Hello,

We sell test and assembly stations from a catalogue to labs and small workshops. Several of them now need a powered vertical lift that carries a fixture between a low loading point and a high work point, inside the station's fence. We expect to sell 100 a year.

The lift carries 60 kg at 150 mm/s. Its table top must come down to 300 mm or lower above our base and rise to 1,500 mm or higher. At any height, the table must also shift level, front to rear, by at least 70 mm under power at 20 mm/s. Fixtures are up to 170 mm wide and 260 mm tall, go on at the front and come off at the rear, and bolt down with four M8 screws on a 122 x 154 mm rectangle. Operators may push the table with 150 N in any level direction.

If the power fails, the load must stay where it is, even if one holding device doesn't work.

Our base is level and has ten M8 threads, equally spaced on a 485 mm circle. Everything must stay within a 600 mm circle and under 2,250 mm in height. We set the lift in place by crane, so keep it under 150 kg and give it lifting points.

It works indoors in dry air at 15 to 35 °C: 40 full lifts an hour, eight hours a day, 250 days a year, for ten years. We supply the control cabinet, with 200 V servo amplifiers and 24 V. Our cables come down from above, and cables of different kinds must not fit each other's sockets.

Regards,
Product manager, test stations

## Design

**What the load and the operator ask**

The payload weighs 590 N. With the bridge and table that carry it, I design for 0.8 kN of moving weight. A 150 N push on the table at 1.65 m puts about 250 N m on the foot. Ten years are 800,000 cycles of 2.4 m.

**Getting 1.2 m of lift from a 600 mm circle**

1. *Two columns, face to face.* A single-stage scissor lift needs arms longer than its 1.2 m stroke, and they lie almost flat at the bottom, so it can't fit a 600 mm circle. A single column fits, but a 170 mm fixture in front of its cover sits at least 133 mm from the screw. That puts 78 N m of bending into the column and leaves one screw to hold everything. Two columns carry the load between them and leave front and rear open. Their covers stand 198 mm apart.

2. *A round foot with ribbed backs.* The flange is 525 mm across and 15 mm thick, with ten 9 mm holes on the 485 mm circle. Each column hangs on a back plate, 170 x 15 x 950 mm, with two ribs 50 mm deep. Against sideways bending the plate alone has 48,000 mm⁴. With ribs it has about 1.36 million, as long as the screwed joints don't slip. Even without ribs, one plate taking the whole push would see 250 N m x 7.5 mm / 48,000 mm⁴ = 39 MPa, against about 240 MPa yield. The push loads the worst anchor with 4 x 250 / (10 x 0.485) = 206 N, against 21 kN proof load for an M8 8.8 screw. Unbolted, the lift's weight resists with only about 290 N m, so bolting down is compulsory.

3. *One column located, the other set.* Two dowelled columns would fight over the bridge's length. Only the left one is dowelled to the flange and the tie plate. The right one has 1 mm each way under its washers, and the bridge sets it.

**Raising it, and not dropping it**

4. *A ball screw, 25 x 10, in each column.* At 150 mm/s it turns at 900 rpm. The estimated whirling limit is 1,100 rpm, still to be tested. A 5 mm lead would need 1,800 rpm. A 20 mm lead would double the torque on the brakes.

5. *A servo and a brake on each screw.* One motor with a belt across the head would leave one motor brake, and only the belt would hold the far screw. Each 750 W servo gives 2.4 N m, or 2.4 x 2π / 0.01 x 0.85 = 1.28 kN. The pair is rated at 2.5 kN against 0.8 kN. One 3.2 N m brake holds 3.2 x 2π / 0.01 = 2.0 kN. The right servo follows the left one's torque, so the screws share the load.

6. *Screws hung from the top.* A pair of 7204 bearings holds each screw above, and a 6004 floats below, so the weight puts the screw in tension. If the carriage jams at the bottom, peak torque compresses 1.59 m of screw with 3.75 kN. Even a 20 mm core, fixed above and pinned below, buckles only at about 13 kN. Under the 6004 there is 1.5 mm of room; steel screw and aluminium column differ by 0.4 mm over 20 K.

7. *Two size 20 rails per column, 100 mm apart, with four blocks.* If one brake holds everything, 0.8 kN acts 147 mm from its screw: 118 N m, or 740 N per block over their 80 mm spacing. The blocks are rated at 17.8 kN. One rail lies against a ground shoulder; the other is set parallel by dial gauge.

8. *An 18 mm bridge plate, 162 x 170 mm.* Its ends take M6 screws and 6 mm dowels at mid-thickness, with 6 mm of metal above and below. In the one-brake case the end joint sees 0.8 kN x 81 mm = 65 N m. Over a 9 mm lever and four screws that is 1.8 kN each, or 90 MPa.

**Shifting the table at any height**

9. *A short cross slide on the bridge.* Moving the whole lift would mean a slide for everything, foot included. On the bridge, only the table, its carriage and its load move. A 10 x 2 ball screw turns at 600 rpm for 20 mm/s. A NEMA 17 closed-loop stepper gives 350 N rated, against a 150 N push. Four miniature blocks carry the table, and the motor lies under the cover. The axis is level, so it has no brake. That isn't enough for the brief once someone pushes: before release the cross screw needs two power-off brakes, each holding at least 150 x 0.002 / 2π = 0.05 N m. They will probably make the cross slide longer. Still to be worked out are their place on the screw, the longer screw and body, and the wires that release them: the motor's four-pin plug is full with its supply and bus.

10. *End stops.* The lift has 1,400 mm between polyurethane buffers, and its limit sensors trip 8 mm before them. Stopping within that takes 0.15² / (2 x 0.008) = 1.4 m/s². The cross slide has 82 mm between buffers and a home sensor 3 mm before the front pair.

**Cables from above**

11. *Sockets on the head.* Each servo has an M23 hybrid socket, the sensor box an M12 A and the cross motor an M12 B. No kind fits another. The cross motor's cable runs in a 38 mm radius chain between the left carriage and its cover. The lift sensors' leads run up the left column's side, partly in its groove.

**Making 100 a year**

- Column bodies, both kinds of cover, carriages and the cross body are 6063-T6 extrusions: constant sections, most with grooves or voids, that would be slow to mill. The column body's lands, rail seats and shoulder are ground, so the section carries stock there.
- Back plates and ribs are sawn from 6061-T6 flat bar and finished on the router. The flange is routed from plate, and the chain's post is sawn from square bar.
- Bearing and end blocks, adapters, bridge, table, cheeks, motor mounts, tie plate and the cross slide's carriage, nut bracket, support plate and stepper plate are milled from 6061-T6. At this volume castings wouldn't repay their tools.
- End plates are laser cut and drilled. Sensor flags are laser-cut, bent S355, which inductive sensors see well.
- Retainers and spacers are turned from C45.
- Aluminium is anodised. Screw seats and threads in the earth path are masked.
- Bought: rails, blocks, ball screws, bearings, motors, couplings, sensors, chain, connectors, buffers, eye bolts and fasteners.

**Building and servicing**

1. Screw the rails into each body and slide on the blocks. Build the ball screw, carriage and bearing blocks as one unit and lower it in.
2. Fit sensors, chain, end plates and cover, then coupling, cheek and motor mount.
3. Join ribs, back plates and flange on trestles, as the foot screws enter from below. Hang the modules on their dowels and square the left one.
4. Pin the bridge between the carriages. Lower the half-built cross module onto it, and plug in its motor before the rear block, cover, table and rear plate close it.
5. Fit the servos. Turn each one so that its coupling centres the mount, then tighten the mount.
6. Fit the tie plate. Tighten the right column's foot screws with the bridge down, and its mounting and tie screws with the bridge up.
7. The lift's grease nipples point at the open slots, so the column covers stay on for greasing. The cross slide has no nipples: before release its blocks and nut need grease ports, or a way to reach them by hand.

**Against the brief**

| Target | Verdict |
|---|---|
| 60 kg at 150 mm/s | Met by working: 2.5 kN rated against 0.8 kN. Whirling to be tested |
| Table at 300 mm or lower, 1,500 mm or higher | Met: 270 and 1,654 mm at the limit sensors |
| Level shift 70 mm at 20 mm/s | Met: 79 mm from home to the rear buffers |
| Fixture 170 wide, 260 tall | Met: 198 mm between covers, 300 mm under the tie plate at the top stop |
| Four M8 on 122 x 154 mm | Met |
| 150 N push | Met at the anchors, back plates and cross drive; the bridge under a push, and sway at full height, to be tested |
| Holds with one device failed | Met for the lift: 2.0 kN from either brake, each to be tested alone under load. Missed for the level slide, which has no brake and may creep when pushed |
| Ten M8 on 485 mm; 600 mm circle | Met: 525 mm |
| Under 2,250 mm | Met: 2,023 mm over the eye bolts |
| Under 150 kg, lifting points | Estimated at 113 kg; a rougher sum by groups gives 125 kg. To be weighed. Two eyes, 230 kg each |
| Ten years' duty | 192 million screw turns against (29 / 0.8)³ = 47,600 million: met for the lift screws. Column blocks: 1,920 km against (17.8 / 0.74)³ x 50 = 696,000 km, met. Bearings, cross slide, chain and couplings to be tested |
| 15 to 35 °C | Met for the screws' length, by the floating bearings; the columns' bow, from steel rails on aluminium, to be tested at both temperatures |
| Cables from above, kinds not interchangeable | Met; the two servo cables are alike, so left and right labels for them and their sockets must ship with each lift; the model has none yet |

Trade-offs that I accept, and open points:

- The slots have no sealing band, so the lift suits clean, dry rooms only. The buyer's small workshops may be dusty: that question is open, and if they are, the slots need bands.
- A servo change needs the tie plate off, while the other brake holds the load. One brake isn't enough beside a fitter, so the bridge must first rest on its lower buffers or, where it can't be lowered, on a prop that ships loose with each lift. Between flange and bridge it has to fill anything from 134 to 1,534 mm. Its screw foot, 110 to 190 mm high, is centred in the flange's bore and carries sawn steel tubes, 48.3 x 3.2 mm, that stack on 15 mm spigots: 60, 120, 240, 480 and 480 mm long. They add up in steps of 60 mm, so the foot's 80 mm of travel leaves 20 mm to lift the last tube over its spigot. In one piece such a tube would buckle only at about 100 kN, against 0.8 kN; the stack is to be tested under load. The model still lacks this prop and the cross screw's two brakes.
- Unplugging the cross motor means removing the table, cover, rear block and rear plate.
- Without power, a firm push may creep the table toward its buffers. This one I don't accept: it stays open until the slide has its two brakes.
- Fixtures taller than 300 mm need the upper sensor slid down.

design.py (build123d, millimetres) builds the pieces and their assembly, and ends with product, the parts list, where each made piece names the folder of its shop programs. Its other words: bodies: what moves as one, the first standing still; joins: how the copies of a body hold; joints: a tree, each at 0 in the pose drawn; stops: copies that meet at the end of a range; couples: gears, screws, belts and cables; cables: drawn only; order: each copy with the way it comes from, and how far; show: about six seconds of the product at work; stands: false if it is held, hung or bolted down; mounted: what a wall, door or bench holds; carries: the load of its use; yearly: how many are made in a year; spec: the ratings, loads, sizes and flows of such a product; drives: what moves each axis; tools: tool points with their payload; unit: two parts of one bought reducer or screw. Part 1 of 3:

FILE: design.py
"""Twin-column ball screw lift for 60 kg: two covered modules face to face on a round flange, and a short cross slide on the bridge between them."""

import math
from dataclasses import dataclass, replace

from build123d import *


# Each module has its own frame: X across it, Y out of its mounting face, Z along its stroke.
PX, NX, PY, NY, PZ, NZ = (1, 0, 0), (-1, 0, 0), (0, 1, 0), (0, -1, 0), (0, 0, 1), (0, 0, -1)
SIDES = (-1, 1)
LOW, HIGH = (Align.CENTER, Align.CENTER, Align.MIN), (Align.CENTER, Align.CENTER, Align.MAX)
PITCH = {3: 0.5, 4: 0.7, 5: 0.8, 6: 1, 8: 1.25, 10: 1.5, 16: 1.5, 20: 1.5}  # from M16: cable entry threads, EN 60423
CLEARANCE = {3: 3.4, 4: 4.5, 5: 5.5, 6: 6.6, 8: 9}
COUNTERBORE = {3: 6, 4: 8, 5: 9, 6: 11, 8: 14}
LEAD_IN, SHEET_CORNER = 0.5, 2
DOWEL_FIT = 0.02  # reamed this much under to hold a dowel, and over to slip onto it
JIG_PLAY = 0.3  # in the second hole of a pair of dowels that a drill jig places
FAR_JIG_PLAY = 0.7  # the same, where the two stand at both ends of a back plate
SEAT_PLAY = 0.05  # a side, between a block and the milled shoulders that locate it
SAW_PLAY = 0.5  # beside a sawn end, or a shoulder that doesn't locate

# ---- Foot
FLANGE_D, FLANGE_T, FLANGE_BORE, FLANGE_CHAMFER = 525, 15, 50, 1
ANCHOR_PCD, ANCHOR_COUNT, ANCHOR_D = 485, 10, 9
BACK_X = 191  # from the flange's centre to each module's mounting face
PLATE_T, BACK_H = 15, 950
RIB_X, RIB_DEPTH, RIB_CUT, RIB_DROP = 30, 50, 33, 48
RIB_FOOT_Y, RIB_SCREW_ZS = -48, range(65, BACK_H, 200)
FOOT_SCREW_X, FOOT_DOWEL_X = 65, 45

# ---- Column module
WIDTH, BODY_Z, END_T = 170, 35, 5
BODY_L = 1690
BODY_TOP = BODY_Z + BODY_L
RECESS_X, RECESS_Y = 45, 6
WALL_IN, WALL_KNEE, WALL_TOP, WALL_LEAN = 78, 52, 59, 4
SLOT_Y, LINE_YS = 38, (15, 26)
SLOT_MOUTH, SLOT_LIP, SLOT_W, SLOT_DEPTH = 3.4, 1.5, 6, 4.6  # T-slot for DIN 562 M3 square nuts
LINE_W, LINE_DEPTH = 1.6, 0.5
CHANNEL_X, CHANNEL_Y, SEAT_Y, SHOULDER_H = 34, 11, 31, 2.5
SEAT_WALL, RELIEF = 12, 0.7
FREE_SHOULDER = 1  # only the right rail lies against a shoulder; the left one is set parallel to it by dial gauge
HEAD_VOID_W, HEAD_VOID_YS = 14.5, (24, 27.5)  # its floor seats the front fixings' cap heads, as the jig cuts no flat counterbore
VOID = [(41, SEAT_Y - SEAT_WALL, 2), (41, 10, 2), (49, 10, 3), (49, 4, 2), (61, 4, 2), (61, SEAT_Y - SEAT_WALL, 2)]
COVER_Y, COVER_FLAT, COVER_X, COVER_DROP, COVER_LIP, COVER_T = 92, 42, 69, 6, 8, 2.5
COVER_L = BODY_L + END_T - SAW_PLAY
MOUNT_X, MOUNT_STEP, MOUNT_LOWEST, MOUNT_FIRST, MOUNT_PITCH, MOUNT_COUNT = 70, 14, 112, 262, 200, 7
MOUNT_ZS = [MOUNT_LOWEST, *(MOUNT_FIRST + MOUNT_PITCH * k for k in range(MOUNT_COUNT))]
BACK_ZS = [z for z in MOUNT_ZS if z < BACK_H]
COVER_SCREW_X, COVER_SCREW_Z = 32, 43
END_SCREW_X, END_SCREW_YS = 79, (7, 19)
PARKED_ZS = [[866 + 6 * k for k in range(6)], [796 + 7.5 * k for k in range(6)]]  # spare screws for sensors, in the left and the right column
RAIL_X, RAIL_Z, RAIL_L = 50, 60, 1600
SCREW_Y = 44
LOWER_Z, LOWER_T, UPPER_Z, UPPER_T = BODY_Z + SAW_PLAY, 21.5, 1662, 38
UPPER_TOP = UPPER_Z + UPPER_T
UPPER_SCREW_EDGE, LOWER_DOWEL_X = 8, 44
BELLY_X, EAR_Y, EAR_SCREW_X, LOWER_TOWER_X, UPPER_TOWER_X, BLOCK_R = 27, 49, 53, 41, 38, 6.5  # the bearing blocks' outlines
NUT_ROOM_X, NIPPLE_ROOM_YS, ROOM_DEPTH = 24.5, (46, 60), 4  # crossed channels in the lower block leave its buffers 13 of travel
ROOM_Z = LOWER_Z + LOWER_T - ROOM_DEPTH
FIXED = (20, 47, 14)  # 7204, a pair back to back: bore, outside, width
FLOATING = (20, 42, 12)  # 6004
FLOATING_Z, FLOATING_LIP, FIXED_Z, FIXED_LIP = 41, 37, 1670, 40
FLOAT = 1.5  # under the floating bearing: 0.5 for the lengths' tolerances and 0.4 for 20 K
RETAINER_D, RETAINER_T, RETAINER_PCD, RETAINER_BORE = 64, 6, 56, 39
RETAINER_GAP = 0.5  # its flange stays clear of the block, so that the spigot clamps the outer rings
RETAINER_Z = UPPER_TOP + RETAINER_GAP
SPACER_Z = FIXED_Z + 2 * FIXED[2]
SPIGOT_D, SPIGOT_H = FIXED[1] - 0.1, RETAINER_Z - SPACER_Z
SPACER_D, SPACER_BORE, SPACER_L = 28, 20.1, 11
LOCK_Z, LOCK_FLATS, LOCK_H, SET_SCREW_L = SPACER_Z + SPACER_L, 30, 11, 6
BUFFER_D, BUFFER_L, LOWER_BUFFER_X, UPPER_BUFFER_X, BUFFER_Y, BUFFER_STUD = 16, 25, 33, 28, 68.5, 8
SENSOR_T, SENSOR_W, SENSOR_L, SENSOR_EDGE, SENSOR_PITCH = 5, 16, 28, 4, 18  # it slides in a T-slot, and a flag passes 1 from its face
OVERTRAVEL, HOME = 8, 650  # from each limit to its buffers, and the lift's place at home
SHAFT_HOLE, SOCKET_AT = 22, (56, 70)  # in the top plate

# ---- Carriage and bridge
CARRIAGE_Z, CARRIAGE_L, CARRIAGE_Y, DECK_T, WING_X = 300, 155, 100, 14, 71
CARRIAGE_MID = CARRIAGE_Z + CARRIAGE_L / 2
BOSS_X, BOSS_Y, CORE_D, NUT_SEAT, BLOCK_ZS = 24, 13, 36, 76, (119, 39)
WING_SCREW_X, WING_SCREW_ZS = 78, (49, 64)
WING_DOWEL_Z, BRIDGE_SCREW_XS, BRIDGE_DOWEL_X = 35, (22, 66), 36
NIPPLE_THREAD, NUT_PORT_Y, NUT_AIM, BLOCK_PORT_DROP, BLOCK_AIM = 5.5, 8, 20, 6, 32  # each nipple aims at a slot, so a grease gun reaches it with the cover on
FLAG_Y, FLAG_PITCH, FLAG_W, FLAG_T, FLAG_TIP = 79, 50, 12, 2, 41
FLAG_KNEE, FLAG_STEP, FLAG_R, FLAG_ANGLE = 68, 6, 2, 30  # it steps out over the sensors and the parked screws
ADAPTER_T, BRIDGE_Z, BRIDGE_T = 10, 367, 18
BRIDGE_W = 2 * (BACK_X - CARRIAGE_Y - ADAPTER_T)

# ---- Cross module
CROSS_W, CROSS_L, CROSS_SHIFT = 135, 290, 4
CROSS_WALL_IN, CROSS_KNEE, CROSS_WALL_TOP = 60, 44, 50
CROSS_SLOT_Y, CROSS_LINE_YS = 31, (14, 22)
CROSS_CHANNEL_X, CROSS_FLOOR, CROSS_SEAT_Y, CROSS_SEAT_WALL, CROSS_RAIL_X, CROSS_RAIL_Z, CROSS_SCREW_Y = 22.5, 7, 36, 8, 39, -126, 29
CROSS_VOID = [(27, CROSS_SEAT_Y - CROSS_SEAT_WALL, 3), (27, 4, 3), (53, 4, 3), (53, CROSS_SEAT_Y - CROSS_SEAT_WALL, 3)]
CROSS_COVER_Y, CROSS_COVER_FLAT, CROSS_COVER_X, CROSS_COVER_LIP, CROSS_COVER_T = 77, 33, 52, 5, 2
CROSS_COVER_SCREW_X, CROSS_END_SCREW_X, CROSS_END_SCREW_YS = 25, 63, (9, 41)
WINDOW_AT, WINDOW_W, WINDOW_H = (-26, 46), 20, 12
CROSS_BLOCK_T, IDLE_Z, REAR_Z = 16, -CROSS_L / 2, 117  # the blocks under the cover's screws
CROSS_BELLY_X, CROSS_BELLY_Y, CROSS_EAR_Y, CROSS_EAR_SCREW_X, CROSS_TOWER_X = 15, 13, 48, 41, 30
CROSS_FLOATING, CROSS_FLOATING_Z = (6, 19, 6), -137  # 626
SUPPORT_Z, SUPPORT_T, MOTOR_PLATE_Z, MOTOR_PLATE_T, BULKHEAD_Y = 1, 12, 50, 10, 50
UNIT_SQUARE, UNIT_FLANGE, UNIT_PILOT, UNIT_PCD, UNIT_INNER = 35, 9, 28, 35, 21.5  # FK8 support unit
CROSS_SHOULDER_Z = -4
COUPLING_D, COUPLING_L, COUPLING_SET = 19, 25, 4.5
NEMA, NEMA_L, NEMA_HOLES, NEMA_PILOT, NEMA_SHAFT, NEMA_SHAFT_L, SHAFT_FLAT = 42.3, 55, 31, 22, 5, 24, 0.5  # NEMA 17
CROSS_BUFFER_D, CROSS_BUFFER_L, CROSS_BUFFER_X, CROSS_BUFFER_Y = 10, 12, 16, 58
NOTCH_W, NOTCH_Z, NOTCH_R = 32, 124, 6  # open to the rear, so that the plugs go in with their cables on
STEPPER_PORT_X, CROSS_OVERTRAVEL = 9, 3
PLUG_D, PLUG_THREAD, PLUG_NOSE, PLUG_RISE, PLUG_LEG = 11, 8, 7, 17, 18  # M8 connector, IEC 61076-2-104
CROSS_MOUNT_X, CROSS_MOUNT_Z, SUPPORT_SCREW_X, MOTOR_PLATE_SCREW_X, BRACKET_SCREW_X, BRACKET_DOWEL_X = 59, 50, 18, 9.5, 15, 6
TABLE_AT = -13
SLIDE_L, SLIDE_Y, SLIDE_DECK_T, SLIDE_WING_X, SLIDE_FLAG_Y = 140, 80, 12, 55, 64
SLIDE_BLOCK_PITCH, BRACKET_X, BRACKET_Y, BRACKET_T = 90, 20, 13, 20
SLIDE_Z = TABLE_AT - SLIDE_L / 2
TABLE_W, TABLE_L, TABLE_T, TABLE_R, TABLE_HOLE_X, TABLE_SCREW_ZS, LOAD_FIXING_Z = 150, 215, 15, 2, 61, (36, 62), 77

# ---- Head
CHEEK_Z = 1657
HEADROOM = 300  # over the table at its highest, where 60 kg of steel stands 237 tall; for a taller load the upper sensor is slid down
CHEEK_SCREW_ZS, TIE_SCREW_X, TIE_DOWEL_X, TIE_L, WASHER_T = (1673, 1705), 62, 31, 2 * (BACK_X + PLATE_T), 1.6
EYE_X, EYE_M, EYE_THREAD, EYE_COLLAR, EYE_COLLAR_H, EYE_OUTSIDE, EYE_INSIDE = 165, 10, 17, 25, 8, 45, 25  # DIN 580
SERVO, SERVO_L, SERVO_FLANGE, SERVO_PILOT, SERVO_PCD, SERVO_SHAFT, SERVO_SHAFT_L = 80, 150, 8, 70, 90, 19, 40  # 80 frame
SERVO_SOCKET_Z, SERVO_EARTH_Z, SOCKET_TAIL = 103, 30, 15
KEY_W, KEY_L, KEY_DEPTH, KEY_Z = 6, 25, 3.5, -25  # DIN 6885 A
SCREW_KEY_W, SCREW_KEY_L, SCREW_KEY_DEPTH, KEY_ROOM = 5, 16, 3, 0.3
JAW_Z, JAW_D, JAW_L, HUB_L = 1733, 40, 55, 20  # the jaw coupling stands on the ball screw's shoulder
HUB_SCREW_X, HUB_SCREW_END, HUB_SEAT, HUB_SLIT = 14, 6.5, 5, 1.5
SERVO_Z = JAW_Z + JAW_L - HUB_L + SERVO_SHAFT_L
HOUSING_Z, HOUSING_X, HOUSING_Y, HOUSING_BORE, PILOT_DEPTH, KEY_HOLE = BODY_TOP + END_T + 1, 42, 85, 56, 4, 10  # the motor mount
HOUSING_SCREW_X, HOUSING_SCREW_ZS = 32, (1742, 1782)
CENTRING_L, CENTRING_W = 6.7, 6.1  # the cheek's slots for the mount's dowels: they hold it level, and let it slide across into line with the ball screw
SCREW_X = BACK_X - SCREW_Y

# ---- Wiring
CABLE_D, LEAD_D = 5, 2.6
CHAIN_H, CHAIN_W, CHAIN_INSIDE, CHAIN_PITCH, CHAIN_R, CHAIN_LINKS = 10, 11, 7, 16.7, 38, 100  # it hangs between the left carriage's deck and the cover
CHAIN_Y, CHAIN_TOP, CHAIN_END_Z = 81.5, 1652, 352
CHAIN_X = UPPER_TOWER_X + CHAIN_H / 2
CHAIN_END_X = CHAIN_X - 2 * CHAIN_R
CHAIN_LOOP_Z = (CHAIN_TOP + CHAIN_END_Z + math.pi * CHAIN_R - CHAIN_LINKS * CHAIN_PITCH) / 2
FOOTING_L, FOOTING_T, FOOTING_SCREWS = 26, 2, (14, 22)  # the chain's end brackets
RAMP, RAMP_L = 2, 16  # leads the chain over each end of the deck
POST, POST_L, POST_SCREW_END = 12, 34, 4
POST_X, POST_Z = CHAIN_END_X + (CHAIN_H + POST) / 2, CHAIN_END_Z + (sum(FOOTING_SCREWS) - POST_L) / 2
CLIP_T, CLIP_W, CLIP_ARM, CLIP_X, DECK_CLIP_X, DECK_CLIP_Z, RUN_X = 1.2, 10, 10.5, -30, -44, 325, -79
KEEPER_ZS, KEEPER_L, KEEPER_GRIP = (300, 500, 700, 1200, 1400), 15, 0.6  # rubber strips that keep the sensors' leads in the T-slot
LEAD_RUNS = [[(190, 825), (1110, 1470)], [(1060, 1500)], []]  # where each sensor's lead lies in the T-slot
BOX_X, BOX_Z, BOX_W, BOX_T, BOX_L, BOX_SCREW_END = -64, 1750, 24, 16, 124, 7  # the sensor box
PORT_ZS, TRUNK_Z = range(22, 80, 18), 100
LUG_W, LUG_L, LUG_T, LUG_TUBE, LUG_BARREL, EARTH_X = 8, 14, 1.6, 4.2, 7, 74


@dataclass(frozen=True)
class Guide:
    """A profile rail and its ball block, to the catalogue."""
    length: float
    width: float
    height: float
    pitch: float
    m: int
    hole: tuple  # through, counterbore, its depth
    top: float
    gap: float
    block_w: float
    block_l: float
    steel_l: float
    across: float
    along: float
    thread_l: float

    @property
    def holes(self):
        count = math.ceil(self.length / self.pitch)
        return [self.length / 2 + self.pitch * (k - (count - 1) / 2) for k in range(count)]

    @property
    def taps(self):
        return [(a * self.across / 2, self.top, b * self.along / 2) for a in SIDES for b in SIDES]


@dataclass(frozen=True)
class BallScrew:
    """A rolled ball screw with machined ends, and its flanged nut."""
    d: float
    lead: float
    thread_l: float
    journal: tuple  # diameter, length, length of the lock nut's thread
    drive: tuple  # diameter, length
    tail: tuple  # diameter, length, bearing width, groove diameter, groove width
    nut: tuple  # diameter, length
    flange: tuple  # diameter, thickness, over the flats
    pcd: float
    m: int
    angles: tuple
    upright: bool  # the flats face across the module

    def bolts(self, y, z):
        return [(self.pcd / 2 * math.cos(math.radians(a)), y + self.pcd / 2 * math.sin(math.radians(a)), z) for a in self.angles]


GUIDE = Guide(RAIL_L, 20, 17.5, 60, 5, (6, 9.5, 8.5), 30, 4.6, 44, 77.5, 50.5, 32, 36, 6)  # size 20
CROSS_GUIDE = Guide(240, 15, 10, 40, 3, (3.5, 6, 4.5), 16, 4, 32, 42.1, 26.7, 25, 20, 4)  # miniature 15
LIFT_SCREW = BallScrew(25, 10, FIXED_Z - FLOATING_Z - FLOATING[2], (20, JAW_Z - FIXED_Z, 25), (17, HUB_L), (20, 16, 12, 19, 1.3), (40, 85), (62, 12, 48), 51, 6, (45, 90, 135, 225, 270, 315), True)
CROSS_SCREW = BallScrew(10, 2, CROSS_SHOULDER_Z - CROSS_FLOATING_Z - CROSS_FLOATING[2], (8, 30, 10), (6, 9), (6, 9, 6, 5.7, 0.8), (18, 28), (35, 5, 22), 27, 4, (30, 150, 210, 330), False)
DECK_Y, SLIDE_DECK_Y = SEAT_Y + GUIDE.top, CROSS_SEAT_Y + CROSS_GUIDE.top
SHOULDER_X, CROSS_SHOULDER_X = RAIL_X + GUIDE.width / 2, CROSS_RAIL_X + CROSS_GUIDE.width / 2
BLOCKS = [(a * RAIL_X, SEAT_Y, CARRIAGE_Z + z) for z in BLOCK_ZS for a in SIDES]
CROSS_BLOCKS = [(a * CROSS_RAIL_X, CROSS_SEAT_Y, TABLE_AT - b * SLIDE_BLOCK_PITCH / 2) for b in SIDES for a in SIDES]
COUPLING_Z, NEMA_Z = CROSS_SHOULDER_Z + CROSS_SCREW.journal[1], MOTOR_PLATE_Z + MOTOR_PLATE_T
CROSS_CABLE_Z = NEMA_Z + NEMA_L + PLUG_RISE
LIFT_RANGE = [LOWER_Z + LOWER_T + BUFFER_L - CARRIAGE_Z, UPPER_Z - BUFFER_L - CARRIAGE_Z - CARRIAGE_L]
CROSS_RANGE = [IDLE_Z + CROSS_BLOCK_T + CROSS_BUFFER_L - SLIDE_Z, REAR_Z - CROSS_BUFFER_L - SLIDE_Z - SLIDE_L]
SENSOR_ZS = [CARRIAGE_MID + lift + side * FLAG_W / 2 for lift, side in ((LIFT_RANGE[0] + OVERTRAVEL, -1), (HOME, 1), (LIFT_RANGE[1] - OVERTRAVEL, 1))]
CROSS_SENSOR_Z = TABLE_AT + CROSS_RANGE[0] + CROSS_OVERTRAVEL - FLAG_W / 2
TIE_Z = BRIDGE_Z + BRIDGE_T + SLIDE_Y + TABLE_T + LIFT_RANGE[1] + HEADROOM
DECK_TOP = DECK_Y + DECK_T
STRAIGHT_LINKS = math.floor((CHAIN_TOP - CHAIN_LOOP_Z - LIFT_RANGE[1] / 2) / CHAIN_PITCH)  # those that the loop never reaches
NUT_PORT = (LIFT_SCREW.flange[2] / 2, NUT_PORT_Y, -LIFT_SCREW.flange[1] / 2)
BLOCK_PORT = (0, GUIDE.top - BLOCK_PORT_DROP, GUIDE.block_l / 2)

LEFT, RIGHT = COLUMNS = [Location((side * BACK_X, 0, 0), (0, 0, side * 90)) for side in SIDES]
CROSS = Plane((0, CROSS_SHIFT, BRIDGE_Z + BRIDGE_T), x_dir=NX, z_dir=PY).location
WORLD = Location()
KEY_SEAT = Plane((KEY_DEPTH - SERVO_SHAFT / 2, 0, KEY_Z), x_dir=PZ, z_dir=NX)
SCREW_KEY_SEAT = Plane((SCREW_KEY_DEPTH - LIFT_SCREW.drive[0] / 2, 0, LIFT_SCREW.journal[1] + HUB_L / 2), x_dir=PZ, z_dir=NX)


def point(frame, p):
    return tuple(round(v, 4) + 0.0 for v in (frame * Pos(*p)).position)


def way(frame, v):
    return tuple(round(a - b, 4) + 0.0 for a, b in zip(point(frame, v), point(frame, (0, 0, 0))))


def along(p, v, distance):
    return tuple(a + distance * b for a, b in zip(p, v))


def facing(p, up):
    return Plane(p, z_dir=up).location


def pairs(x, y, zs):
    return [(side * x, y, z) for z in zs for side in SIDES]


def circle(pcd, count, start, y, z):
    turns = [math.radians(start + 360 * k / count) for k in range(count)]
    return [(pcd / 2 * math.cos(t), y + pcd / 2 * math.sin(t), z) for t in turns]


@dataclass(frozen=True)
class Holes:
    """Like holes in one face. sink_d is a counterbore where sink gives its depth, else a 90 degree countersink or lead-in."""
    name: str
    at: list
    up: tuple
    d: float
    depth: float
    kind: str = "drill"  # drill, tap, ream or bore
    through: bool = True
    sink_d: float = 0
    sink: float = 0

    def placed(self, frame):
        return replace(self, at=[point(frame, p) for p in self.at], up=way(frame, self.up))


@dataclass(frozen=True)
class Screws:
    """A screwed joint: points on the joint's face, and the way to the heads. grip is the clamped piece, wall a piece that is tapped through."""
    name: str
    at: list
    up: tuple
    m: int
    length: float
    grip: float
    sink: float = 0
    head: str = "ISO4762"
    wall: float = 0
    frames: tuple = tuple(COLUMNS)
    washer: float = 0  # its thickness; the hole under it is wide enough to set the joint

    def clear(self, part=slice(None)):
        d, counterbore = (self.m + 2, 2 * self.m + 3) if self.washer else (CLEARANCE[self.m], COUNTERBORE[self.m])
        sink_d = 2.25 * self.m if self.head == "ISO10642" else counterbore if self.sink else 0
        return Holes(self.name, [along(p, self.up, self.grip) for p in self.at[part]], self.up, d, self.grip, sink_d=sink_d, sink=self.sink)

    def tapped(self, part=slice(None)):
        depth = self.wall or math.ceil(self.length - self.grip - self.washer + self.sink + 1.5 * PITCH[self.m])
        return Holes(self.name, self.at[part], self.up, self.m, depth, "tap", bool(self.wall))

    def copies(self):
        screw = make_screw(self.head, self.m, self.length)
        return [frame * facing(along(p, self.up, self.grip + self.washer - self.sink), self.up) * screw for frame in self.frames for p in self.at]

    def washers(self, outside=0):
        ring = make_ring(self.m + 0.4, outside or 2 * self.m, self.washer)
        return [frame * facing(along(p, self.up, self.grip - self.sink), self.up) * ring for frame in self.frames for p in self.at]


@dataclass(frozen=True)
class Dowels:
    """Dowels that are pressed deep into one piece, and stand up from the joint's face into the other."""
    name: str
    at: list
    up: tuple
    d: int
    length: float
    deep: float
    frames: tuple = tuple(COLUMNS)
    jig: bool = False
    pull: int = 0  # the thread that draws it out of a blind hole
    play: float = JIG_PLAY

    def tight(self, wall=0):
        return Holes(self.name, self.at, self.up, self.d - DOWEL_FIT, wall or self.deep + 0.5, "ream", bool(wall))

    def slip(self, wall=0, gap=0):
        holes = Holes(self.name, [along(p, self.up, gap) for p in self.at], along((0, 0, 0), self.up, -1), self.d + DOWEL_FIT, wall or self.length - self.deep + 1, "ream", bool(wall))
        return [replace(holes, at=holes.at[:1]), replace(holes, at=holes.at[1:], d=self.d + self.play, kind="drill")] if self.jig else [holes]

    def copies(self):
        dowel = make_dowel(self.d, self.length, self.pull)
        return [frame * facing(along(p, self.up, -self.deep), self.up) * dowel for frame in self.frames for p in self.at]


def from_origin(origin, *holes):
    return [h.placed(Pos(*origin).inverse()) for h in holes]


# ---- Screwed and pinned joints of the foot and the columns
# Only the left column is dowelled to the flange and the tie plate. The right one has 1 mm each way under its washers, and the bridge sets it.
FOOT_SCREWS = Screws("Foot screw", [(x, -PLATE_T / 2, FLANGE_T) for x in (-FOOT_SCREW_X, 0, FOOT_SCREW_X)] + pairs(RIB_X, RIB_FOOT_Y, [FLANGE_T]), NZ, 8, 20, FLANGE_T, 10.5, washer=WASHER_T)
FOOT_DOWELS = Dowels("Foot dowel", pairs(FOOT_DOWEL_X, -PLATE_T / 2, [FLANGE_T]), PZ, 6, 20, 8, (LEFT,), jig=True)
RIB_SCREWS = Screws("Rib screw", pairs(RIB_X, -PLATE_T, RIB_SCREW_ZS), PY, 6, 20, PLATE_T, 7)
MOUNT_SCREWS = Screws("Mounting screw", pairs(MOUNT_X, 0, BACK_ZS), NY, 8, 20, PLATE_T, 9)
MOUNT_DOWELS = Dowels("Mounting dowel", [(0, 0, z + MOUNT_STEP) for z in (BACK_ZS[0], BACK_ZS[-1])], PY, 6, 20, 9, jig=True, play=FAR_JIG_PLAY)
RAIL_SCREWS = Screws("Rail screw", pairs(RAIL_X, SEAT_Y, [RAIL_Z + z for z in GUIDE.holes]), PY, GUIDE.m, 20, GUIDE.height, GUIDE.hole[2], wall=SEAT_WALL)
BLOCK_SCREWS = Screws("Guide block screw", [along(b, t, 1) for b in BLOCKS for t in GUIDE.taps], PY, GUIDE.m, 12, DECK_T, 7)
NUT_SCREWS = Screws("Ball nut screw", LIFT_SCREW.bolts(SCREW_Y, CARRIAGE_Z), NZ, LIFT_SCREW.m, 25, LIFT_SCREW.flange[1], head="ISO7380")
LOWER_SCREWS = Screws("Lower block screw", pairs(EAR_SCREW_X, SEAT_Y, [LOWER_Z + LOWER_T / 2]), PY, 6, 30, EAR_Y - SEAT_Y, wall=SEAT_WALL)
UPPER_SCREWS = Screws("Upper block screw", pairs(EAR_SCREW_X, SEAT_Y, [UPPER_Z + UPPER_SCREW_EDGE, UPPER_TOP - UPPER_SCREW_EDGE]), PY, 6, 30, EAR_Y - SEAT_Y, wall=SEAT_WALL)
UPPER_DOWELS = Dowels("Upper block dowel", pairs(EAR_SCREW_X, SEAT_Y, [UPPER_Z + UPPER_T / 2]), PY, 6, 20, 11, jig=True)
LOWER_DOWELS = replace(UPPER_DOWELS, name="Lower block dowel", at=pairs(LOWER_DOWEL_X, SEAT_Y, [LOWER_Z + LOWER_T / 2]))  # they take the carriage's blow on the buffers
RETAINER_SCREWS = Screws("Retainer screw", circle(RETAINER_PCD, 4, 45, SCREW_Y, UPPER_TOP), PZ, 4, 16, RETAINER_T + RETAINER_GAP)
COVER_SCREWS = Screws("Cover screw", pairs(COVER_SCREW_X, COVER_Y - COVER_T, [COVER_SCREW_Z, UPPER_Z + UPPER_T / 2]), PY, 3, 10, COVER_T, head="ISO10642")
END_SCREWS = Screws("End plate screw", [p for y in END_SCREW_YS for p in pairs(END_SCREW_X, y, [BODY_Z])], NZ, 4, 12, END_T, head="ISO7380")
TOP_SCREWS = replace(END_SCREWS, name="Top plate screw", at=[along(p, PZ, BODY_L) for p in END_SCREWS.at], up=PZ)
SENSOR_SCREWS = Screws("Sensor screw", [(-WIDTH / 2, SLOT_Y, z + s * SENSOR_PITCH / 2) for z in SENSOR_ZS for s in SIDES], NX, 3, 6, SENSOR_T, 2.4, "ISO7045", frames=(LEFT,))
CHAIN_SCREWS = Screws("Chain screw", [(UPPER_TOWER_X, CHAIN_Y, CHAIN_TOP + z) for z in FOOTING_SCREWS], PX, 3, 8, FOOTING_T, head="ISO10642", frames=(LEFT,))
CHAIN_END_SCREWS = replace(CHAIN_SCREWS, name="Chain end screw", at=[(POST_X - POST / 2, CHAIN_Y, CHAIN_END_Z + z) for z in FOOTING_SCREWS], up=NX)
POST_SCREWS = replace(CHAIN_SCREWS, name="Chain post screw", at=[(POST_X, DECK_TOP, POST_Z + z) for z in (POST_SCREW_END, POST_L - POST_SCREW_END)], up=PY, length=20, grip=POST)
FLAG_SCREWS = Screws("Flag screw", [(-WIDTH / 2, FLAG_Y, CARRIAGE_MID + s * FLAG_PITCH / 2) for s in SIDES], NX, 3, 8, FLAG_T, head="ISO7380")
CHEEK_SCREWS = Screws("Cheek screw", pairs(MOUNT_X, 0, CHEEK_SCREW_ZS), NY, 8, 20, PLATE_T, 9)
CHEEK_DOWELS = Dowels("Cheek dowel", pairs(MOUNT_X, 0, [sum(CHEEK_SCREW_ZS) / 2]), PY, 6, 20, 11, jig=True)
# ---- of the bridge
ADAPTER_SCREWS = Screws("Adapter screw", pairs(WING_SCREW_X, CARRIAGE_Y, [CARRIAGE_MID + s * z for s in SIDES for z in WING_SCREW_ZS]), PY, 6, 16, ADAPTER_T, 6.5)
ADAPTER_DOWELS = Dowels("Adapter dowel", pairs(WING_SCREW_X, CARRIAGE_Y, [CARRIAGE_MID + WING_DOWEL_Z]), PY, 6, 20, 10, pull=4)  # drawn to slide the bridge out
BRIDGE_SCREWS = Screws("Bridge screw", [p for x in BRIDGE_SCREW_XS for p in pairs(x, CARRIAGE_Y + ADAPTER_T, [BRIDGE_Z + BRIDGE_T / 2])], NY, 6, 16, ADAPTER_T, 6.5)
BRIDGE_DOWELS = Dowels("Bridge dowel", pairs(BRIDGE_DOWEL_X, CARRIAGE_Y + ADAPTER_T, [BRIDGE_Z + BRIDGE_T / 2]), NY, 6, 20, 11, jig=True)
ADAPTER_CLIP_SCREW = Screws("Adapter clip screw", [(RUN_X + CLIP_ARM, CARRIAGE_Y + ADAPTER_T / 2, CARRIAGE_Z)], NZ, 4, 10, 2 * CLIP_T, head="ISO7380", frames=(LEFT,))
BRIDGE_CLIP_SCREW = replace(ADAPTER_CLIP_SCREW, name="Bridge clip screw", at=[(RUN_X + CLIP_ARM, BACK_X + CLIP_X, BRIDGE_Z)])
DECK_CLIP_SCREW = replace(ADAPTER_CLIP_SCREW, name="Deck clip screw", at=[(DECK_CLIP_X - CLIP_ARM, DECK_TOP, DECK_CLIP_Z)], up=PY)
# ---- of the cross module
ON_CROSS = {"frames": (CROSS,)}
CROSS_MOUNT_SCREWS = Screws("Cross mounting screw", pairs(CROSS_MOUNT_X, 0, [s * CROSS_MOUNT_Z - CROSS_SHIFT for s in SIDES]), NY, 6, 25, BRIDGE_T, 7, **ON_CROSS)
CROSS_DOWELS = Dowels("Cross dowel", pairs(CROSS_MOUNT_X, 0, [-CROSS_SHIFT]), PY, 6, 20, 11, **ON_CROSS)
CROSS_RAIL_SCREWS = Screws("Cross rail screw", pairs(CROSS_RAIL_X, CROSS_SEAT_Y, [CROSS_RAIL_Z + z for z in CROSS_GUIDE.holes]), PY, CROSS_GUIDE.m, 12, CROSS_GUIDE.height, CROSS_GUIDE.hole[2], wall=CROSS_SEAT_WALL, **ON_CROSS)
CROSS_BLOCK_SCREWS = Screws("Cross guide block screw", [along(b, t, 1) for b in CROSS_BLOCKS for t in CROSS_GUIDE.taps], PY, CROSS_GUIDE.m, 10, SLIDE_DECK_T, 5.2, **ON_CROSS)
CROSS_EAR_SCREWS = Screws("Cross end block screw", pairs(CROSS_EAR_SCREW_X, CROSS_SEAT_Y, [z + CROSS_BLOCK_T / 2 for z in (IDLE_Z, REAR_Z)]), PY, 4, 20, CROSS_EAR_Y - CROSS_SEAT_Y, wall=CROSS_SEAT_WALL, **ON_CROSS)
CROSS_COVER_SCREWS = Screws("Cross cover screw", pairs(CROSS_COVER_SCREW_X, CROSS_COVER_Y - CROSS_COVER_T, [z + CROSS_BLOCK_T / 2 for z in (IDLE_Z, REAR_Z)]), PY, 3, 10, CROSS_COVER_T, head="ISO10642", **ON_CROSS)
FRONT_SCREWS = Screws("Front plate screw", [p for y in CROSS_END_SCREW_YS for p in pairs(CROSS_END_SCREW_X, y, [-CROSS_L / 2])], NZ, 3, 12, END_T, head="ISO7380", **ON_CROSS)
REAR_SCREWS = replace(FRONT_SCREWS, name="Rear plate screw", at=[along(p, PZ, CROSS_L) for p in FRONT_SCREWS.at], up=PZ)
BULKHEAD_SCREWS = Screws("Bulkhead screw", pairs(SUPPORT_SCREW_X, CROSS_FLOOR, [SUPPORT_Z + SUPPORT_T / 2]) + pairs(MOTOR_PLATE_SCREW_X, CROSS_FLOOR, [MOTOR_PLATE_Z + MOTOR_PLATE_T / 2]), NY, 4, 14, CROSS_FLOOR, head="ISO10642", **ON_CROSS)
UNIT_SCREWS = Screws("Support unit screw", circle(UNIT_PCD, 4, 45, CROSS_SCREW_Y, SUPPORT_Z), NZ, 3, 12, UNIT_FLANGE, 4, wall=SUPPORT_T, **ON_CROSS)
NEMA_SCREWS = Screws("Stepper screw", [p for s in SIDES for p in pairs(NEMA_HOLES / 2, CROSS_SCREW_Y + s * NEMA_HOLES / 2, [NEMA_Z])], NZ, 3, 10, MOTOR_PLATE_T, 3.5, **ON_CROSS)
CROSS_NUT_SCREWS = Screws("Cross nut screw", CROSS_SCREW.bolts(CROSS_SCREW_Y, SLIDE_Z), NZ, CROSS_SCREW.m, 12, CROSS_SCREW.flange[1], head="ISO7380", **ON_CROSS)
BRACKET_SCREWS = Screws("Nut bracket screw", pairs(BRACKET_SCREW_X, SLIDE_DECK_Y, [SLIDE_Z + BRACKET_T / 2]), PY, 4, 16, SLIDE_DECK_T, 4.5, **ON_CROSS)
BRACKET_DOWELS = Dowels("Nut bracket dowel", pairs(BRACKET_DOWEL_X, SLIDE_DECK_Y, [SLIDE_Z + BRACKET_T / 2]), PY, 4, 12, 7, **ON_CROSS)
CROSS_FLAG_SCREWS = replace(FLAG_SCREWS, name="Cross flag screw", at=[(CROSS_W / 2, SLIDE_FLAG_Y, TABLE_AT + s * FLAG_PITCH / 2) for s in SIDES], up=PX, **ON_CROSS)
CROSS_SENSOR_SCREWS = replace(SENSOR_SCREWS, name="Cross sensor screw", at=[(CROSS_W / 2, CROSS_SLOT_Y, CROSS_SENSOR_Z + s * SENSOR_PITCH / 2) for s in SIDES], up=PX, **ON_CROSS)
TABLE_SCREWS = Screws("Table screw", pairs(TABLE_HOLE_X, SLIDE_Y, [TABLE_AT + s * z for s in SIDES for z in TABLE_SCREW_ZS]), PY, 6, 16, TABLE_T, 11, **ON_CROSS)
TABLE_DOWELS = Dowels("Table dowel", pairs(TABLE_HOLE_X, SLIDE_Y, [TABLE_AT]), PY, 4, 12, 7, **ON_CROSS)
# ---- of the head
TIE_SCREWS = Screws("Tie screw", [(x, -PLATE_T / 2, TIE_Z) for x in (-TIE_SCREW_X, 0, TIE_SCREW_X)], PZ, 6, 30, PLATE_T, washer=WASHER_T)
TIE_DOWELS = Dowels("Tie dowel", pairs(TIE_DOWEL_X, -PLATE_T / 2, [TIE_Z]), PZ, 6, 20, 11, (LEFT,), jig=True)
HOUSING_SCREWS = Screws("Motor mount screw", pairs(HOUSING_SCREW_X, 0, HOUSING_SCREW_ZS), NY, 6, 20, PLATE_T, 7)
HOUSING_DOWELS = Dowels("Motor mount dowel", pairs(HOUSING_SCREW_X, 0, [sum(HOUSING_SCREW_ZS) / 2]), NY, 6, 20, 10, pull=4)
SERVO_SCREWS = Screws("Servo screw", circle(SERVO_PCD, 4, 45, SCREW_Y, SERVO_Z), PZ, 6, 20, SERVO_FLANGE)
HUB_SCREWS = Screws("Hub screw", [(HUB_SCREW_X, SCREW_Y, JAW_Z + z) for z in (HUB_SCREW_END, JAW_L - HUB_SCREW_END)], PY, 5, 16, HUB_SEAT)
BOX_SCREWS = Screws("Sensor box screw", [(BOX_X, 0, BOX_Z + z) for z in (BOX_SCREW_END, BOX_L - BOX_SCREW_END)], PY, 4, 20, BOX_T, 4.5, frames=(LEFT,))
# Earth runs from each servo by a wire to its cheek, and on through the cheek, tie, mounting and foot screws, whose seats and threads are masked for anodising.
EARTH_SCREW = Screws("Earth screw", [(EARTH_X, 0, SERVO_Z + SERVO_EARTH_Z)], PY, 4, 10, LUG_T, washer=0.5)
SERVO_EARTH_SCREW = replace(EARTH_SCREW, name="Servo earth screw", at=[(SERVO / 2, SCREW_Y, SERVO_Z + SERVO_EARTH_Z)], up=PX)


# ---- Outlines: corners (x, y, radius), anticlockwise
def mirrored(half):
    return half + [(-x, y, r) for x, y, r in reversed(half)]


def both_sides(*voids):
    return [[(side * x, y, r) for x, y, r in void[::side]] for void in voids for side in SIDES]


def rectangle(x0, x1, y0, y1, r=0):
    return [(x1, y0, r), (x1, y1, r), (x0, y1, r), (x0, y0, r)]


def side_wall(x, lines, slot, knee, top, inner):
    """Up a module's side: two fine grooves, the T-slot, and the lean toward the carriage's slot."""
    corners = [(x, 0, 1)]
    for y in lines:
        corners += [(x, y - LINE_W / 2, 0), (x - LINE_DEPTH, y, 0), (x, y + LINE_W / 2, 0)]
    low = [(x, SLOT_MOUTH / 2), (x - SLOT_LIP, SLOT_MOUTH / 2), (x - SLOT_LIP, SLOT_W / 2), (x - SLOT_DEPTH, SLOT_W / 2)]
    corners += [(u, slot - v, 0) for u, v in low] + [(u, slot + v, 0) for u, v in reversed(low)]
    return corners + [(x, knee, 2), (x - WALL_LEAN, top, 1), (inner, top, 1)]


def cover_outline(flat, edge, top, lip, wall):
    """A flat crown with a fine groove along each side, two bevels, and a lip down each edge."""
    brim = top - COVER_DROP
    return mirrored([(flat - 1, top - wall, 0), (edge - wall, brim - wall + 0.5, 0.5), (edge - wall, brim - lip, 0.5), (edge, brim - lip, 0.5), (edge, brim, 1.5),
                     (flat + 3, top - 0.6, 0), (flat + 2, top - 1.2, 0), (flat - 1, top, 0)])


def end_outline(x, slot, knee, edge, flat, top):
    """An end plate follows the body and the cover, with a notch at each T-slot."""
    notch = [(x, slot - SLOT_MOUTH / 2, 0), (x - 3, slot - SLOT_MOUTH / 2, 0.5), (x - 3, slot + SLOT_MOUTH / 2, 0.5), (x, slot + SLOT_MOUTH / 2, 0)]
    return mirrored([(x, 0, 1), *notch, (x, knee, 2), (edge, top - COVER_DROP, 2), (flat, top, 2)])


def block_outline(belly, belly_y, seat, ear, ear_y, tower, top):
    """A bearing block: a belly in the channel, ears on the rail seats, and a tower that carries the cover."""
    low = [(belly, belly_y, 3), (belly, seat, BLOCK_R)] if belly else []
    return mirrored(low + [(ear, seat, 0.5), (ear, ear_y, 1), (tower, ear_y, BLOCK_R), (tower, top, 1)])


def body_half(shoulder):
    """From the back's recess, round the wall, over the rail's seat with its grinding relief, and into the screw's channel."""
    relief = [(shoulder + u * RELIEF, SEAT_Y + v * RELIEF, r) for u, v, r in [(0, 1, 0), (1, 1, 0.4), (1, -1, 0.4), (-2, -1, 0.4), (-2, 0, 0)]]
    return [(RECESS_X, RECESS_Y, 1), (RECESS_X, 0, 0.5), *side_wall(WIDTH / 2, LINE_YS, SLOT_Y, WALL_KNEE, WALL_TOP, WALL_IN),
            (WALL_IN, SEAT_Y + SHOULDER_H, 1), (shoulder, SEAT_Y + SHOULDER_H, 0), *relief, (CHANNEL_X, SEAT_Y, 1), (CHANNEL_X, CHANNEL_Y, 2)]


BODY_OUTLINE = body_half(SHOULDER_X) + both_sides(body_half(SHOULDER_X + FREE_SHOULDER))[0]
BODY_VOIDS = both_sides(VOID, rectangle(MOUNT_X - HEAD_VOID_W / 2, MOUNT_X + HEAD_VOID_W / 2, *HEAD_VOID_YS, 0.5))
COVER_OUTLINE = cover_outline(COVER_FLAT, COVER_X, COVER_Y, COVER_LIP, COVER_T)
END_OUTLINE = end_outline(WIDTH / 2, SLOT_Y, WALL_KNEE, COVER_X, COVER_FLAT, COVER_Y)
TOP_LIP, TOP_BRIM = COVER_X - COVER_T - SAW_PLAY, COVER_Y - COVER_DROP  # the top plate stays inside the cover, which slides up past it and lifts out over the lowered bridge
TOP_OUTLINE = mirrored([(WIDTH / 2, 0, 1), (WIDTH / 2, TOP_BRIM - COVER_LIP - SAW_PLAY, 1), (TOP_LIP, TOP_BRIM - COVER_LIP - SAW_PLAY, 0.5), (TOP_LIP, TOP_BRIM - COVER_T, 1), (COVER_FLAT - 1, COVER_Y - COVER_T - SAW_PLAY, 2)])
LOWER_OUTLINE, UPPER_OUTLINE = [block_outline(BELLY_X, BOSS_Y, SEAT_Y, SHOULDER_X - SAW_PLAY, EAR_Y, tower, COVER_Y - COVER_T) for tower in (LOWER_TOWER_X, UPPER_TOWER_X)]
CARRIAGE_OUTLINE = mirrored([(BOSS_X, BOSS_Y, 5), (BOSS_X, DECK_Y, 0), (WIDTH / 2, DECK_Y, 0), (WIDTH / 2, CARRIAGE_Y, 0), (WING_X, CARRIAGE_Y, 0), (WING_X, DECK_TOP, 0.4)])
HOUSING_OUTLINE = rectangle(-HOUSING_X, HOUSING_X, 0, HOUSING_Y, 1)
RIB_OUTLINE = [(0, 0, 0), (0, BACK_H, 0), (RIB_CUT - RIB_DEPTH, BACK_H, 0), (-RIB_DEPTH, BACK_H - RIB_DROP, 0), (-RIB_DEPTH, 0, 0)]
CROSS_OUTLINE = mirrored([*side_wall(CROSS_W / 2, CROSS_LINE_YS, CROSS_SLOT_Y, CROSS_KNEE, CROSS_WALL_TOP, CROSS_WALL_IN),
                          (CROSS_WALL_IN, CROSS_SEAT_Y + SHOULDER_H, 0.5), (CROSS_SHOULDER_X, CROSS_SEAT_Y + SHOULDER_H, 0), (CROSS_SHOULDER_X, CROSS_SEAT_Y, 0),
                          (CROSS_CHANNEL_X, CROSS_SEAT_Y, 0), (CROSS_CHANNEL_X, CROSS_FLOOR, 0)])
CROSS_COVER_OUTLINE = cover_outline(CROSS_COVER_FLAT, CROSS_COVER_X, CROSS_COVER_Y, CROSS_COVER_LIP, CROSS_COVER_T)
CROSS_END_OUTLINE = end_outline(CROSS_W / 2, CROSS_SLOT_Y, CROSS_KNEE + 2, CROSS_COVER_X, CROSS_COVER_FLAT, CROSS_COVER_Y)
WINDOW = rectangle(WINDOW_AT[0] - WINDOW_W / 2, WINDOW_AT[0] + WINDOW_W / 2, WINDOW_AT[1] - WINDOW_H / 2, WINDOW_AT[1] + WINDOW_H / 2, 2)
IDLE_OUTLINE, REAR_OUTLINE = [block_outline(belly, CROSS_BELLY_Y, CROSS_SEAT_Y, CROSS_SHOULDER_X - SEAT_PLAY, CROSS_EAR_Y, CROSS_TOWER_X, CROSS_COVER_Y - CROSS_COVER_T) for belly in (CROSS_BELLY_X, 0)]
BULKHEAD_OUTLINE = rectangle(SEAT_PLAY - CROSS_CHANNEL_X, CROSS_CHANNEL_X - SEAT_PLAY, CROSS_FLOOR, BULKHEAD_Y, 1)
BRACKET_OUTLINE = rectangle(-BRACKET_X, BRACKET_X, BRACKET_Y, SLIDE_DECK_Y, 1)
SLIDE_OUTLINE = mirrored([(CROSS_W / 2, SLIDE_DECK_Y, 0), (CROSS_W / 2, SLIDE_Y, 0), (SLIDE_WING_X, SLIDE_Y, 0), (SLIDE_WING_X, SLIDE_DECK_Y + SLIDE_DECK_T, 0)])

# ---- Each made piece's holes, from its own origin
LOWER_BUFFERS = Holes("Buffer", pairs(LOWER_BUFFER_X, BUFFER_Y, [LOWER_Z + LOWER_T]), PZ, 4, BUFFER_STUD + 2, "tap", False)
UPPER_BUFFERS = replace(LOWER_BUFFERS, at=pairs(UPPER_BUFFER_X, BUFFER_Y, [UPPER_Z]), up=NZ)
IDLE_BUFFERS = replace(LOWER_BUFFERS, at=pairs(CROSS_BUFFER_X, CROSS_BUFFER_Y, [IDLE_Z + CROSS_BLOCK_T]))
REAR_BUFFERS = replace(UPPER_BUFFERS, at=pairs(CROSS_BUFFER_X, CROSS_BUFFER_Y, [REAR_Z]))
SIGNAL_SOCKET = Holes("Socket", [(*SOCKET_AT, BODY_TOP + END_T)], PZ, 16, END_T, "tap")
EYE_BOLTS = Holes("Eye bolt", pairs(EYE_X, 0, [TIE_Z + PLATE_T]), PZ, EYE_M, PLATE_T, "tap")


def seat(name, y, z, up, d, depth, through=True):
    return Holes(name, [(0, y, z)], up, d, depth, "bore", through, d + 2 * LEAD_IN)


FLANGE_HOLES = [Holes("Anchor", circle(ANCHOR_PCD, ANCHOR_COUNT, 90, 0, FLANGE_T), PZ, ANCHOR_D, FLANGE_T, sink_d=ANCHOR_D + 2 * LEAD_IN),
                *(h.placed(column) for h in (FOOT_SCREWS.clear(), FOOT_DOWELS.tight()) for column in COLUMNS)]
BACK_HOLES = from_origin((0, 0, FLANGE_T), MOUNT_SCREWS.clear(), MOUNT_DOWELS.tight(PLATE_T), RIB_SCREWS.clear(), FOOT_SCREWS.tapped(slice(3)), *FOOT_DOWELS.slip(),
                         Holes("Front fixing", pairs(MOUNT_X, -PLATE_T, [z + MOUNT_STEP for z in BACK_ZS]), NY, 8, PLATE_T, "tap"))
RIB_HOLES = from_origin((RIB_X, -PLATE_T, FLANGE_T), RIB_SCREWS.tapped(slice(1, None, 2)), FOOT_SCREWS.tapped(slice(4, 5)))
FRONT_FIXINGS = [Holes("Front fixing", pairs(MOUNT_X, top, [z + MOUNT_STEP for z in MOUNT_ZS]), PY, d, top - bottom)
                 for d, top, bottom in ((COUNTERBORE[8], SEAT_Y + SHOULDER_H, HEAD_VOID_YS[1]), (CLEARANCE[8], HEAD_VOID_YS[0], 0))]
BODY_HOLES = from_origin((0, 0, BODY_Z), replace(MOUNT_SCREWS.tapped(), at=pairs(MOUNT_X, 0, MOUNT_ZS)), *FRONT_FIXINGS, CHEEK_SCREWS.tapped(), *MOUNT_DOWELS.slip(CHANNEL_Y - RECESS_Y, RECESS_Y),
                         RAIL_SCREWS.tapped(), LOWER_SCREWS.tapped(), UPPER_SCREWS.tapped(), UPPER_DOWELS.tight(SEAT_WALL), LOWER_DOWELS.tight(SEAT_WALL + VOID[0][2]),
                         *CHEEK_DOWELS.slip(), END_SCREWS.tapped(), TOP_SCREWS.tapped())
COVER_HOLES = from_origin((0, 0, BODY_Z + SAW_PLAY), COVER_SCREWS.clear())
END_HOLES = from_origin((0, 0, BODY_Z - END_T), END_SCREWS.clear())
TOP_HOLES = from_origin((0, 0, BODY_TOP), TOP_SCREWS.clear(), SIGNAL_SOCKET, Holes("Shaft", [(0, SCREW_Y, BODY_TOP + END_T)], PZ, SHAFT_HOLE, END_T))
LOWER_HOLES = from_origin((0, 0, LOWER_Z), seat("Floating bearing", SCREW_Y, ROOM_Z, PZ, FLOATING[1], ROOM_Z - FLOATING_Z + FLOAT, False),
                          Holes("Bearing shoulder", [(0, SCREW_Y, FLOATING_Z - FLOAT)], PZ, FLOATING_LIP, FLOATING_Z - FLOAT - LOWER_Z, "bore"), LOWER_BUFFERS, LOWER_SCREWS.clear(), *LOWER_DOWELS.slip(), COVER_SCREWS.tapped(slice(2)))
UPPER_HOLES = from_origin((0, 0, UPPER_Z), seat("Fixed bearings", SCREW_Y, UPPER_TOP, PZ, FIXED[1], UPPER_TOP - FIXED_Z, False), Holes("Bearing shoulder", [(0, SCREW_Y, FIXED_Z)], PZ, FIXED_LIP, FIXED_Z - UPPER_Z, "bore"),
                          RETAINER_SCREWS.tapped(), UPPER_BUFFERS, UPPER_SCREWS.clear(), *UPPER_DOWELS.slip(EAR_Y - SEAT_Y), COVER_SCREWS.tapped(slice(2, 4)), CHAIN_SCREWS.tapped())
RETAINER_HOLES = from_origin((0, SCREW_Y, RETAINER_Z), RETAINER_SCREWS.clear())

CARRIAGE_HOLES = from_origin((0, 0, CARRIAGE_Z), seat("Ball nut", SCREW_Y, CARRIAGE_Z, NZ, LIFT_SCREW.nut[0], NUT_SEAT, False), NUT_SCREWS.tapped(), BLOCK_SCREWS.clear(), ADAPTER_SCREWS.tapped(), ADAPTER_DOWELS.tight(),
                             POST_SCREWS.tapped(), DECK_CLIP_SCREW.tapped(), FLAG_SCREWS.tapped(), replace(FLAG_SCREWS.tapped(), at=[along(p, PX, WIDTH) for p in FLAG_SCREWS.at], up=PX))
POST_HOLES = from_origin((POST_X, DECK_TOP, POST_Z), POST_SCREWS.clear(), replace(CHAIN_END_SCREWS, wall=POST).tapped())
FLAG_HOLES = from_origin((-WIDTH / 2, 0, CARRIAGE_MID), FLAG_SCREWS.clear())
ADAPTER_HOLES = from_origin((0, CARRIAGE_Y, CARRIAGE_Z), ADAPTER_SCREWS.clear(), *ADAPTER_DOWELS.slip(ADAPTER_T), BRIDGE_SCREWS.clear(), *BRIDGE_DOWELS.slip(ADAPTER_T), ADAPTER_CLIP_SCREW.tapped())
BRIDGE_HOLES = from_origin((0, 0, BRIDGE_Z), CROSS_MOUNT_SCREWS.clear().placed(CROSS), CROSS_DOWELS.tight(BRIDGE_T).placed(CROSS), BRIDGE_CLIP_SCREW.tapped().placed(LEFT),
                           *(h.placed(column) for column in COLUMNS for h in (BRIDGE_SCREWS.tapped(), BRIDGE_DOWELS.tight())))
CROSS_HOLES = from_origin((0, 0, IDLE_Z), CROSS_MOUNT_SCREWS.tapped(), *CROSS_DOWELS.slip(), BULKHEAD_SCREWS.clear(), CROSS_RAIL_SCREWS.tapped(), CROSS_EAR_SCREWS.tapped(), FRONT_SCREWS.tapped(), REAR_SCREWS.tapped())
CROSS_COVER_HOLES = from_origin((0, 0, IDLE_Z + SAW_PLAY), CROSS_COVER_SCREWS.clear())
CROSS_END_HOLES = from_origin((0, 0, CROSS_L / 2), REAR_SCREWS.clear())
IDLE_HOLES = from_origin((0, 0, IDLE_Z), seat("Floating bearing", CROSS_SCREW_Y, IDLE_Z + CROSS_BLOCK_T, PZ, CROSS_FLOATING[1], CROSS_BLOCK_T), IDLE_BUFFERS, CROSS_EAR_SCREWS.clear(slice(2)), CROSS_COVER_SCREWS.tapped(slice(2)))
REAR_HOLES = from_origin((0, 0, REAR_Z), REAR_BUFFERS, CROSS_EAR_SCREWS.clear(slice(2, 4)), CROSS_COVER_SCREWS.tapped(slice(2, 4)))
SUPPORT_HOLES = from_origin((0, 0, SUPPORT_Z), seat("Support unit", CROSS_SCREW_Y, SUPPORT_Z, NZ, UNIT_PILOT, SUPPORT_T), UNIT_SCREWS.tapped(), BULKHEAD_SCREWS.tapped(slice(2)))
MOTOR_PLATE_HOLES = from_origin((0, 0, MOTOR_PLATE_Z), seat("Motor pilot", CROSS_SCREW_Y, NEMA_Z, PZ, NEMA_PILOT, MOTOR_PLATE_T), NEMA_SCREWS.clear(), BULKHEAD_SCREWS.tapped(slice(2, 4)))
BRACKET_HOLES = from_origin((0, 0, SLIDE_Z), seat("Ball nut", CROSS_SCREW_Y, SLIDE_Z, NZ, CROSS_SCREW.nut[0], BRACKET_T), CROSS_NUT_SCREWS.tapped(), BRACKET_SCREWS.tapped(), BRACKET_DOWELS.tight())
SLIDE_HOLES = from_origin((0, 0, SLIDE_Z), CROSS_BLOCK_SCREWS.clear(), BRACKET_SCREWS.clear(), *BRACKET_DOWELS.slip(SLIDE_DECK_T), TABLE_SCREWS.tapped(), TABLE_DOWELS.tight(), CROSS_FLAG_SCREWS.tapped())
TABLE_HOLES = from_origin((0, SLIDE_Y, TABLE_AT), TABLE_SCREWS.clear(), *TABLE_DOWELS.slip(),
                          Holes("Load fixing", pairs(TABLE_HOLE_X, SLIDE_Y + TABLE_T, [TABLE_AT + s * LOAD_FIXING_Z for s in SIDES]), PY, 8, TABLE_T, "tap", True, COUNTERBORE[8], 4))
CHEEK_HOLES = from_origin((0, 0, CHEEK_Z), CHEEK_SCREWS.clear(), CHEEK_DOWELS.tight(PLATE_T), HOUSING_SCREWS.clear(), BOX_SCREWS.tapped(), EARTH_SCREW.tapped(), TIE_SCREWS.tapped(), TIE_DOWELS.tight())
CENTRING_SLOTS = [(x, z - CHEEK_Z) for x, _, z in HOUSING_DOWELS.at]
HOUSING_HOLES = from_origin((0, 0, HOUSING_Z), seat("Servo pilot", SCREW_Y, SERVO_Z, PZ, SERVO_PILOT, PILOT_DEPTH, False), Holes("Coupling", [(0, SCREW_Y, SERVO_Z - PILOT_DEPTH)], PZ, HOUSING_BORE, SERVO_Z - PILOT_DEPTH - HOUSING_Z, "bore"),
                            SERVO_SCREWS.tapped(), HOUSING_SCREWS.tapped(), HOUSING_DOWELS.tight(), Holes("Hub screw key", [(x, HOUSING_Y, z) for x, _, z in HUB_SCREWS.at], PY, KEY_HOLE, (HOUSING_Y - SCREW_Y + KEY_HOLE) / 2))
TIE_HOLES = from_origin((0, 0, TIE_Z), EYE_BOLTS, *(h.placed(column) for h in (TIE_SCREWS.clear(), *TIE_DOWELS.slip(PLATE_T)) for column in COLUMNS))


# ---- Features that many pieces share
def sketch_of(corners, plane=Plane.XY):
    with BuildSketch(plane) as sketch:
        Polygon(*[(x, y) for x, y, _ in corners], align=None)
        for radius in sorted({r for _, _, r in corners if r}):
            fillet([v for v in sketch.vertices() if any(r == radius and math.hypot(v.X - x, v.Y - y) < 1e-6 for x, y, r in corners)], radius)
    return sketch.sketch


def turned(*profile):
    """Half of a round piece's section, (radius, z), to be revolved about Z."""
    with BuildSketch(Plane.XZ) as half:
        with BuildLine():
            Polyline(*profile, close=True)
        make_face()
    return half.sketch


def drill(patterns):
    """Cuts the holes into the part that is being built."""
    for h in patterns:
        r, wide = h.d / 2, h.sink_d / 2
        mouth = [(wide, -h.sink), (wide, 0)] if h.sink else [(wide, 0)] if wide else []
        neck = -h.sink if h.sink else min(r - wide, 0)
        tool = revolve(turned((0, 0), (0, -h.depth), (r, -h.depth), (r, neck), *mouth), Axis.Z, mode=Mode.PRIVATE)
        with Locations(*[facing(p, h.up) for p in h.at]):
            add(tool, mode=Mode.SUBTRACT)


def profile_piece(outline, length, holes, voids=()):
    with BuildPart() as piece:
        extrude(sketch_of(outline), amount=length)
        for void in voids:
            extrude(sketch_of(void), amount=length, mode=Mode.SUBTRACT)
        drill(holes)
    return piece.part


def upright_plate(y, thickness, height, holes):
    return profile_piece(rectangle(-WIDTH / 2, WIDTH / 2, y, y + thickness), height, holes)


# ---- Made pieces
def make_flange():
    with BuildPart() as flange:
        with BuildSketch():
            Circle(FLANGE_D / 2)
            Circle(FLANGE_BORE / 2, mode=Mode.SUBTRACT)
        extrude(amount=FLANGE_T)
        chamfer(flange.edges().group_by(Axis.Z)[-1], FLANGE_CHAMFER)
        drill(FLANGE_HOLES)
    return flange.part


def make_back_plate():
    return upright_plate(-PLATE_T, PLATE_T, BACK_H, BACK_HOLES)


def make_rib():
    with BuildPart() as rib:
        extrude(sketch_of(RIB_OUTLINE, Plane.YZ), amount=PLATE_T / 2, both=True)
        drill(RIB_HOLES)
    return rib.part


def make_column_body():
    return profile_piece(BODY_OUTLINE, BODY_L, BODY_HOLES, BODY_VOIDS)


def make_column_cover():
    return profile_piece(COVER_OUTLINE, COVER_L, COVER_HOLES)


def make_end_plate():
    return profile_piece(END_OUTLINE, END_T, END_HOLES)


def make_top_plate():
    return profile_piece(TOP_OUTLINE, END_T, TOP_HOLES)


def make_lower_block():
    blank = profile_piece(LOWER_OUTLINE, LOWER_T, LOWER_HOLES)
    with BuildPart() as block:
        add(blank)
        for room in (rectangle(-NUT_ROOM_X, NUT_ROOM_X, 0, COVER_Y), rectangle(-WIDTH / 2, WIDTH / 2, *NIPPLE_ROOM_YS)):
            extrude(sketch_of(room, Plane.XY.offset(LOWER_T)), amount=-ROOM_DEPTH, mode=Mode.SUBTRACT)
    return block.part


def make_upper_block():
    return profile_piece(UPPER_OUTLINE, UPPER_T, UPPER_HOLES)
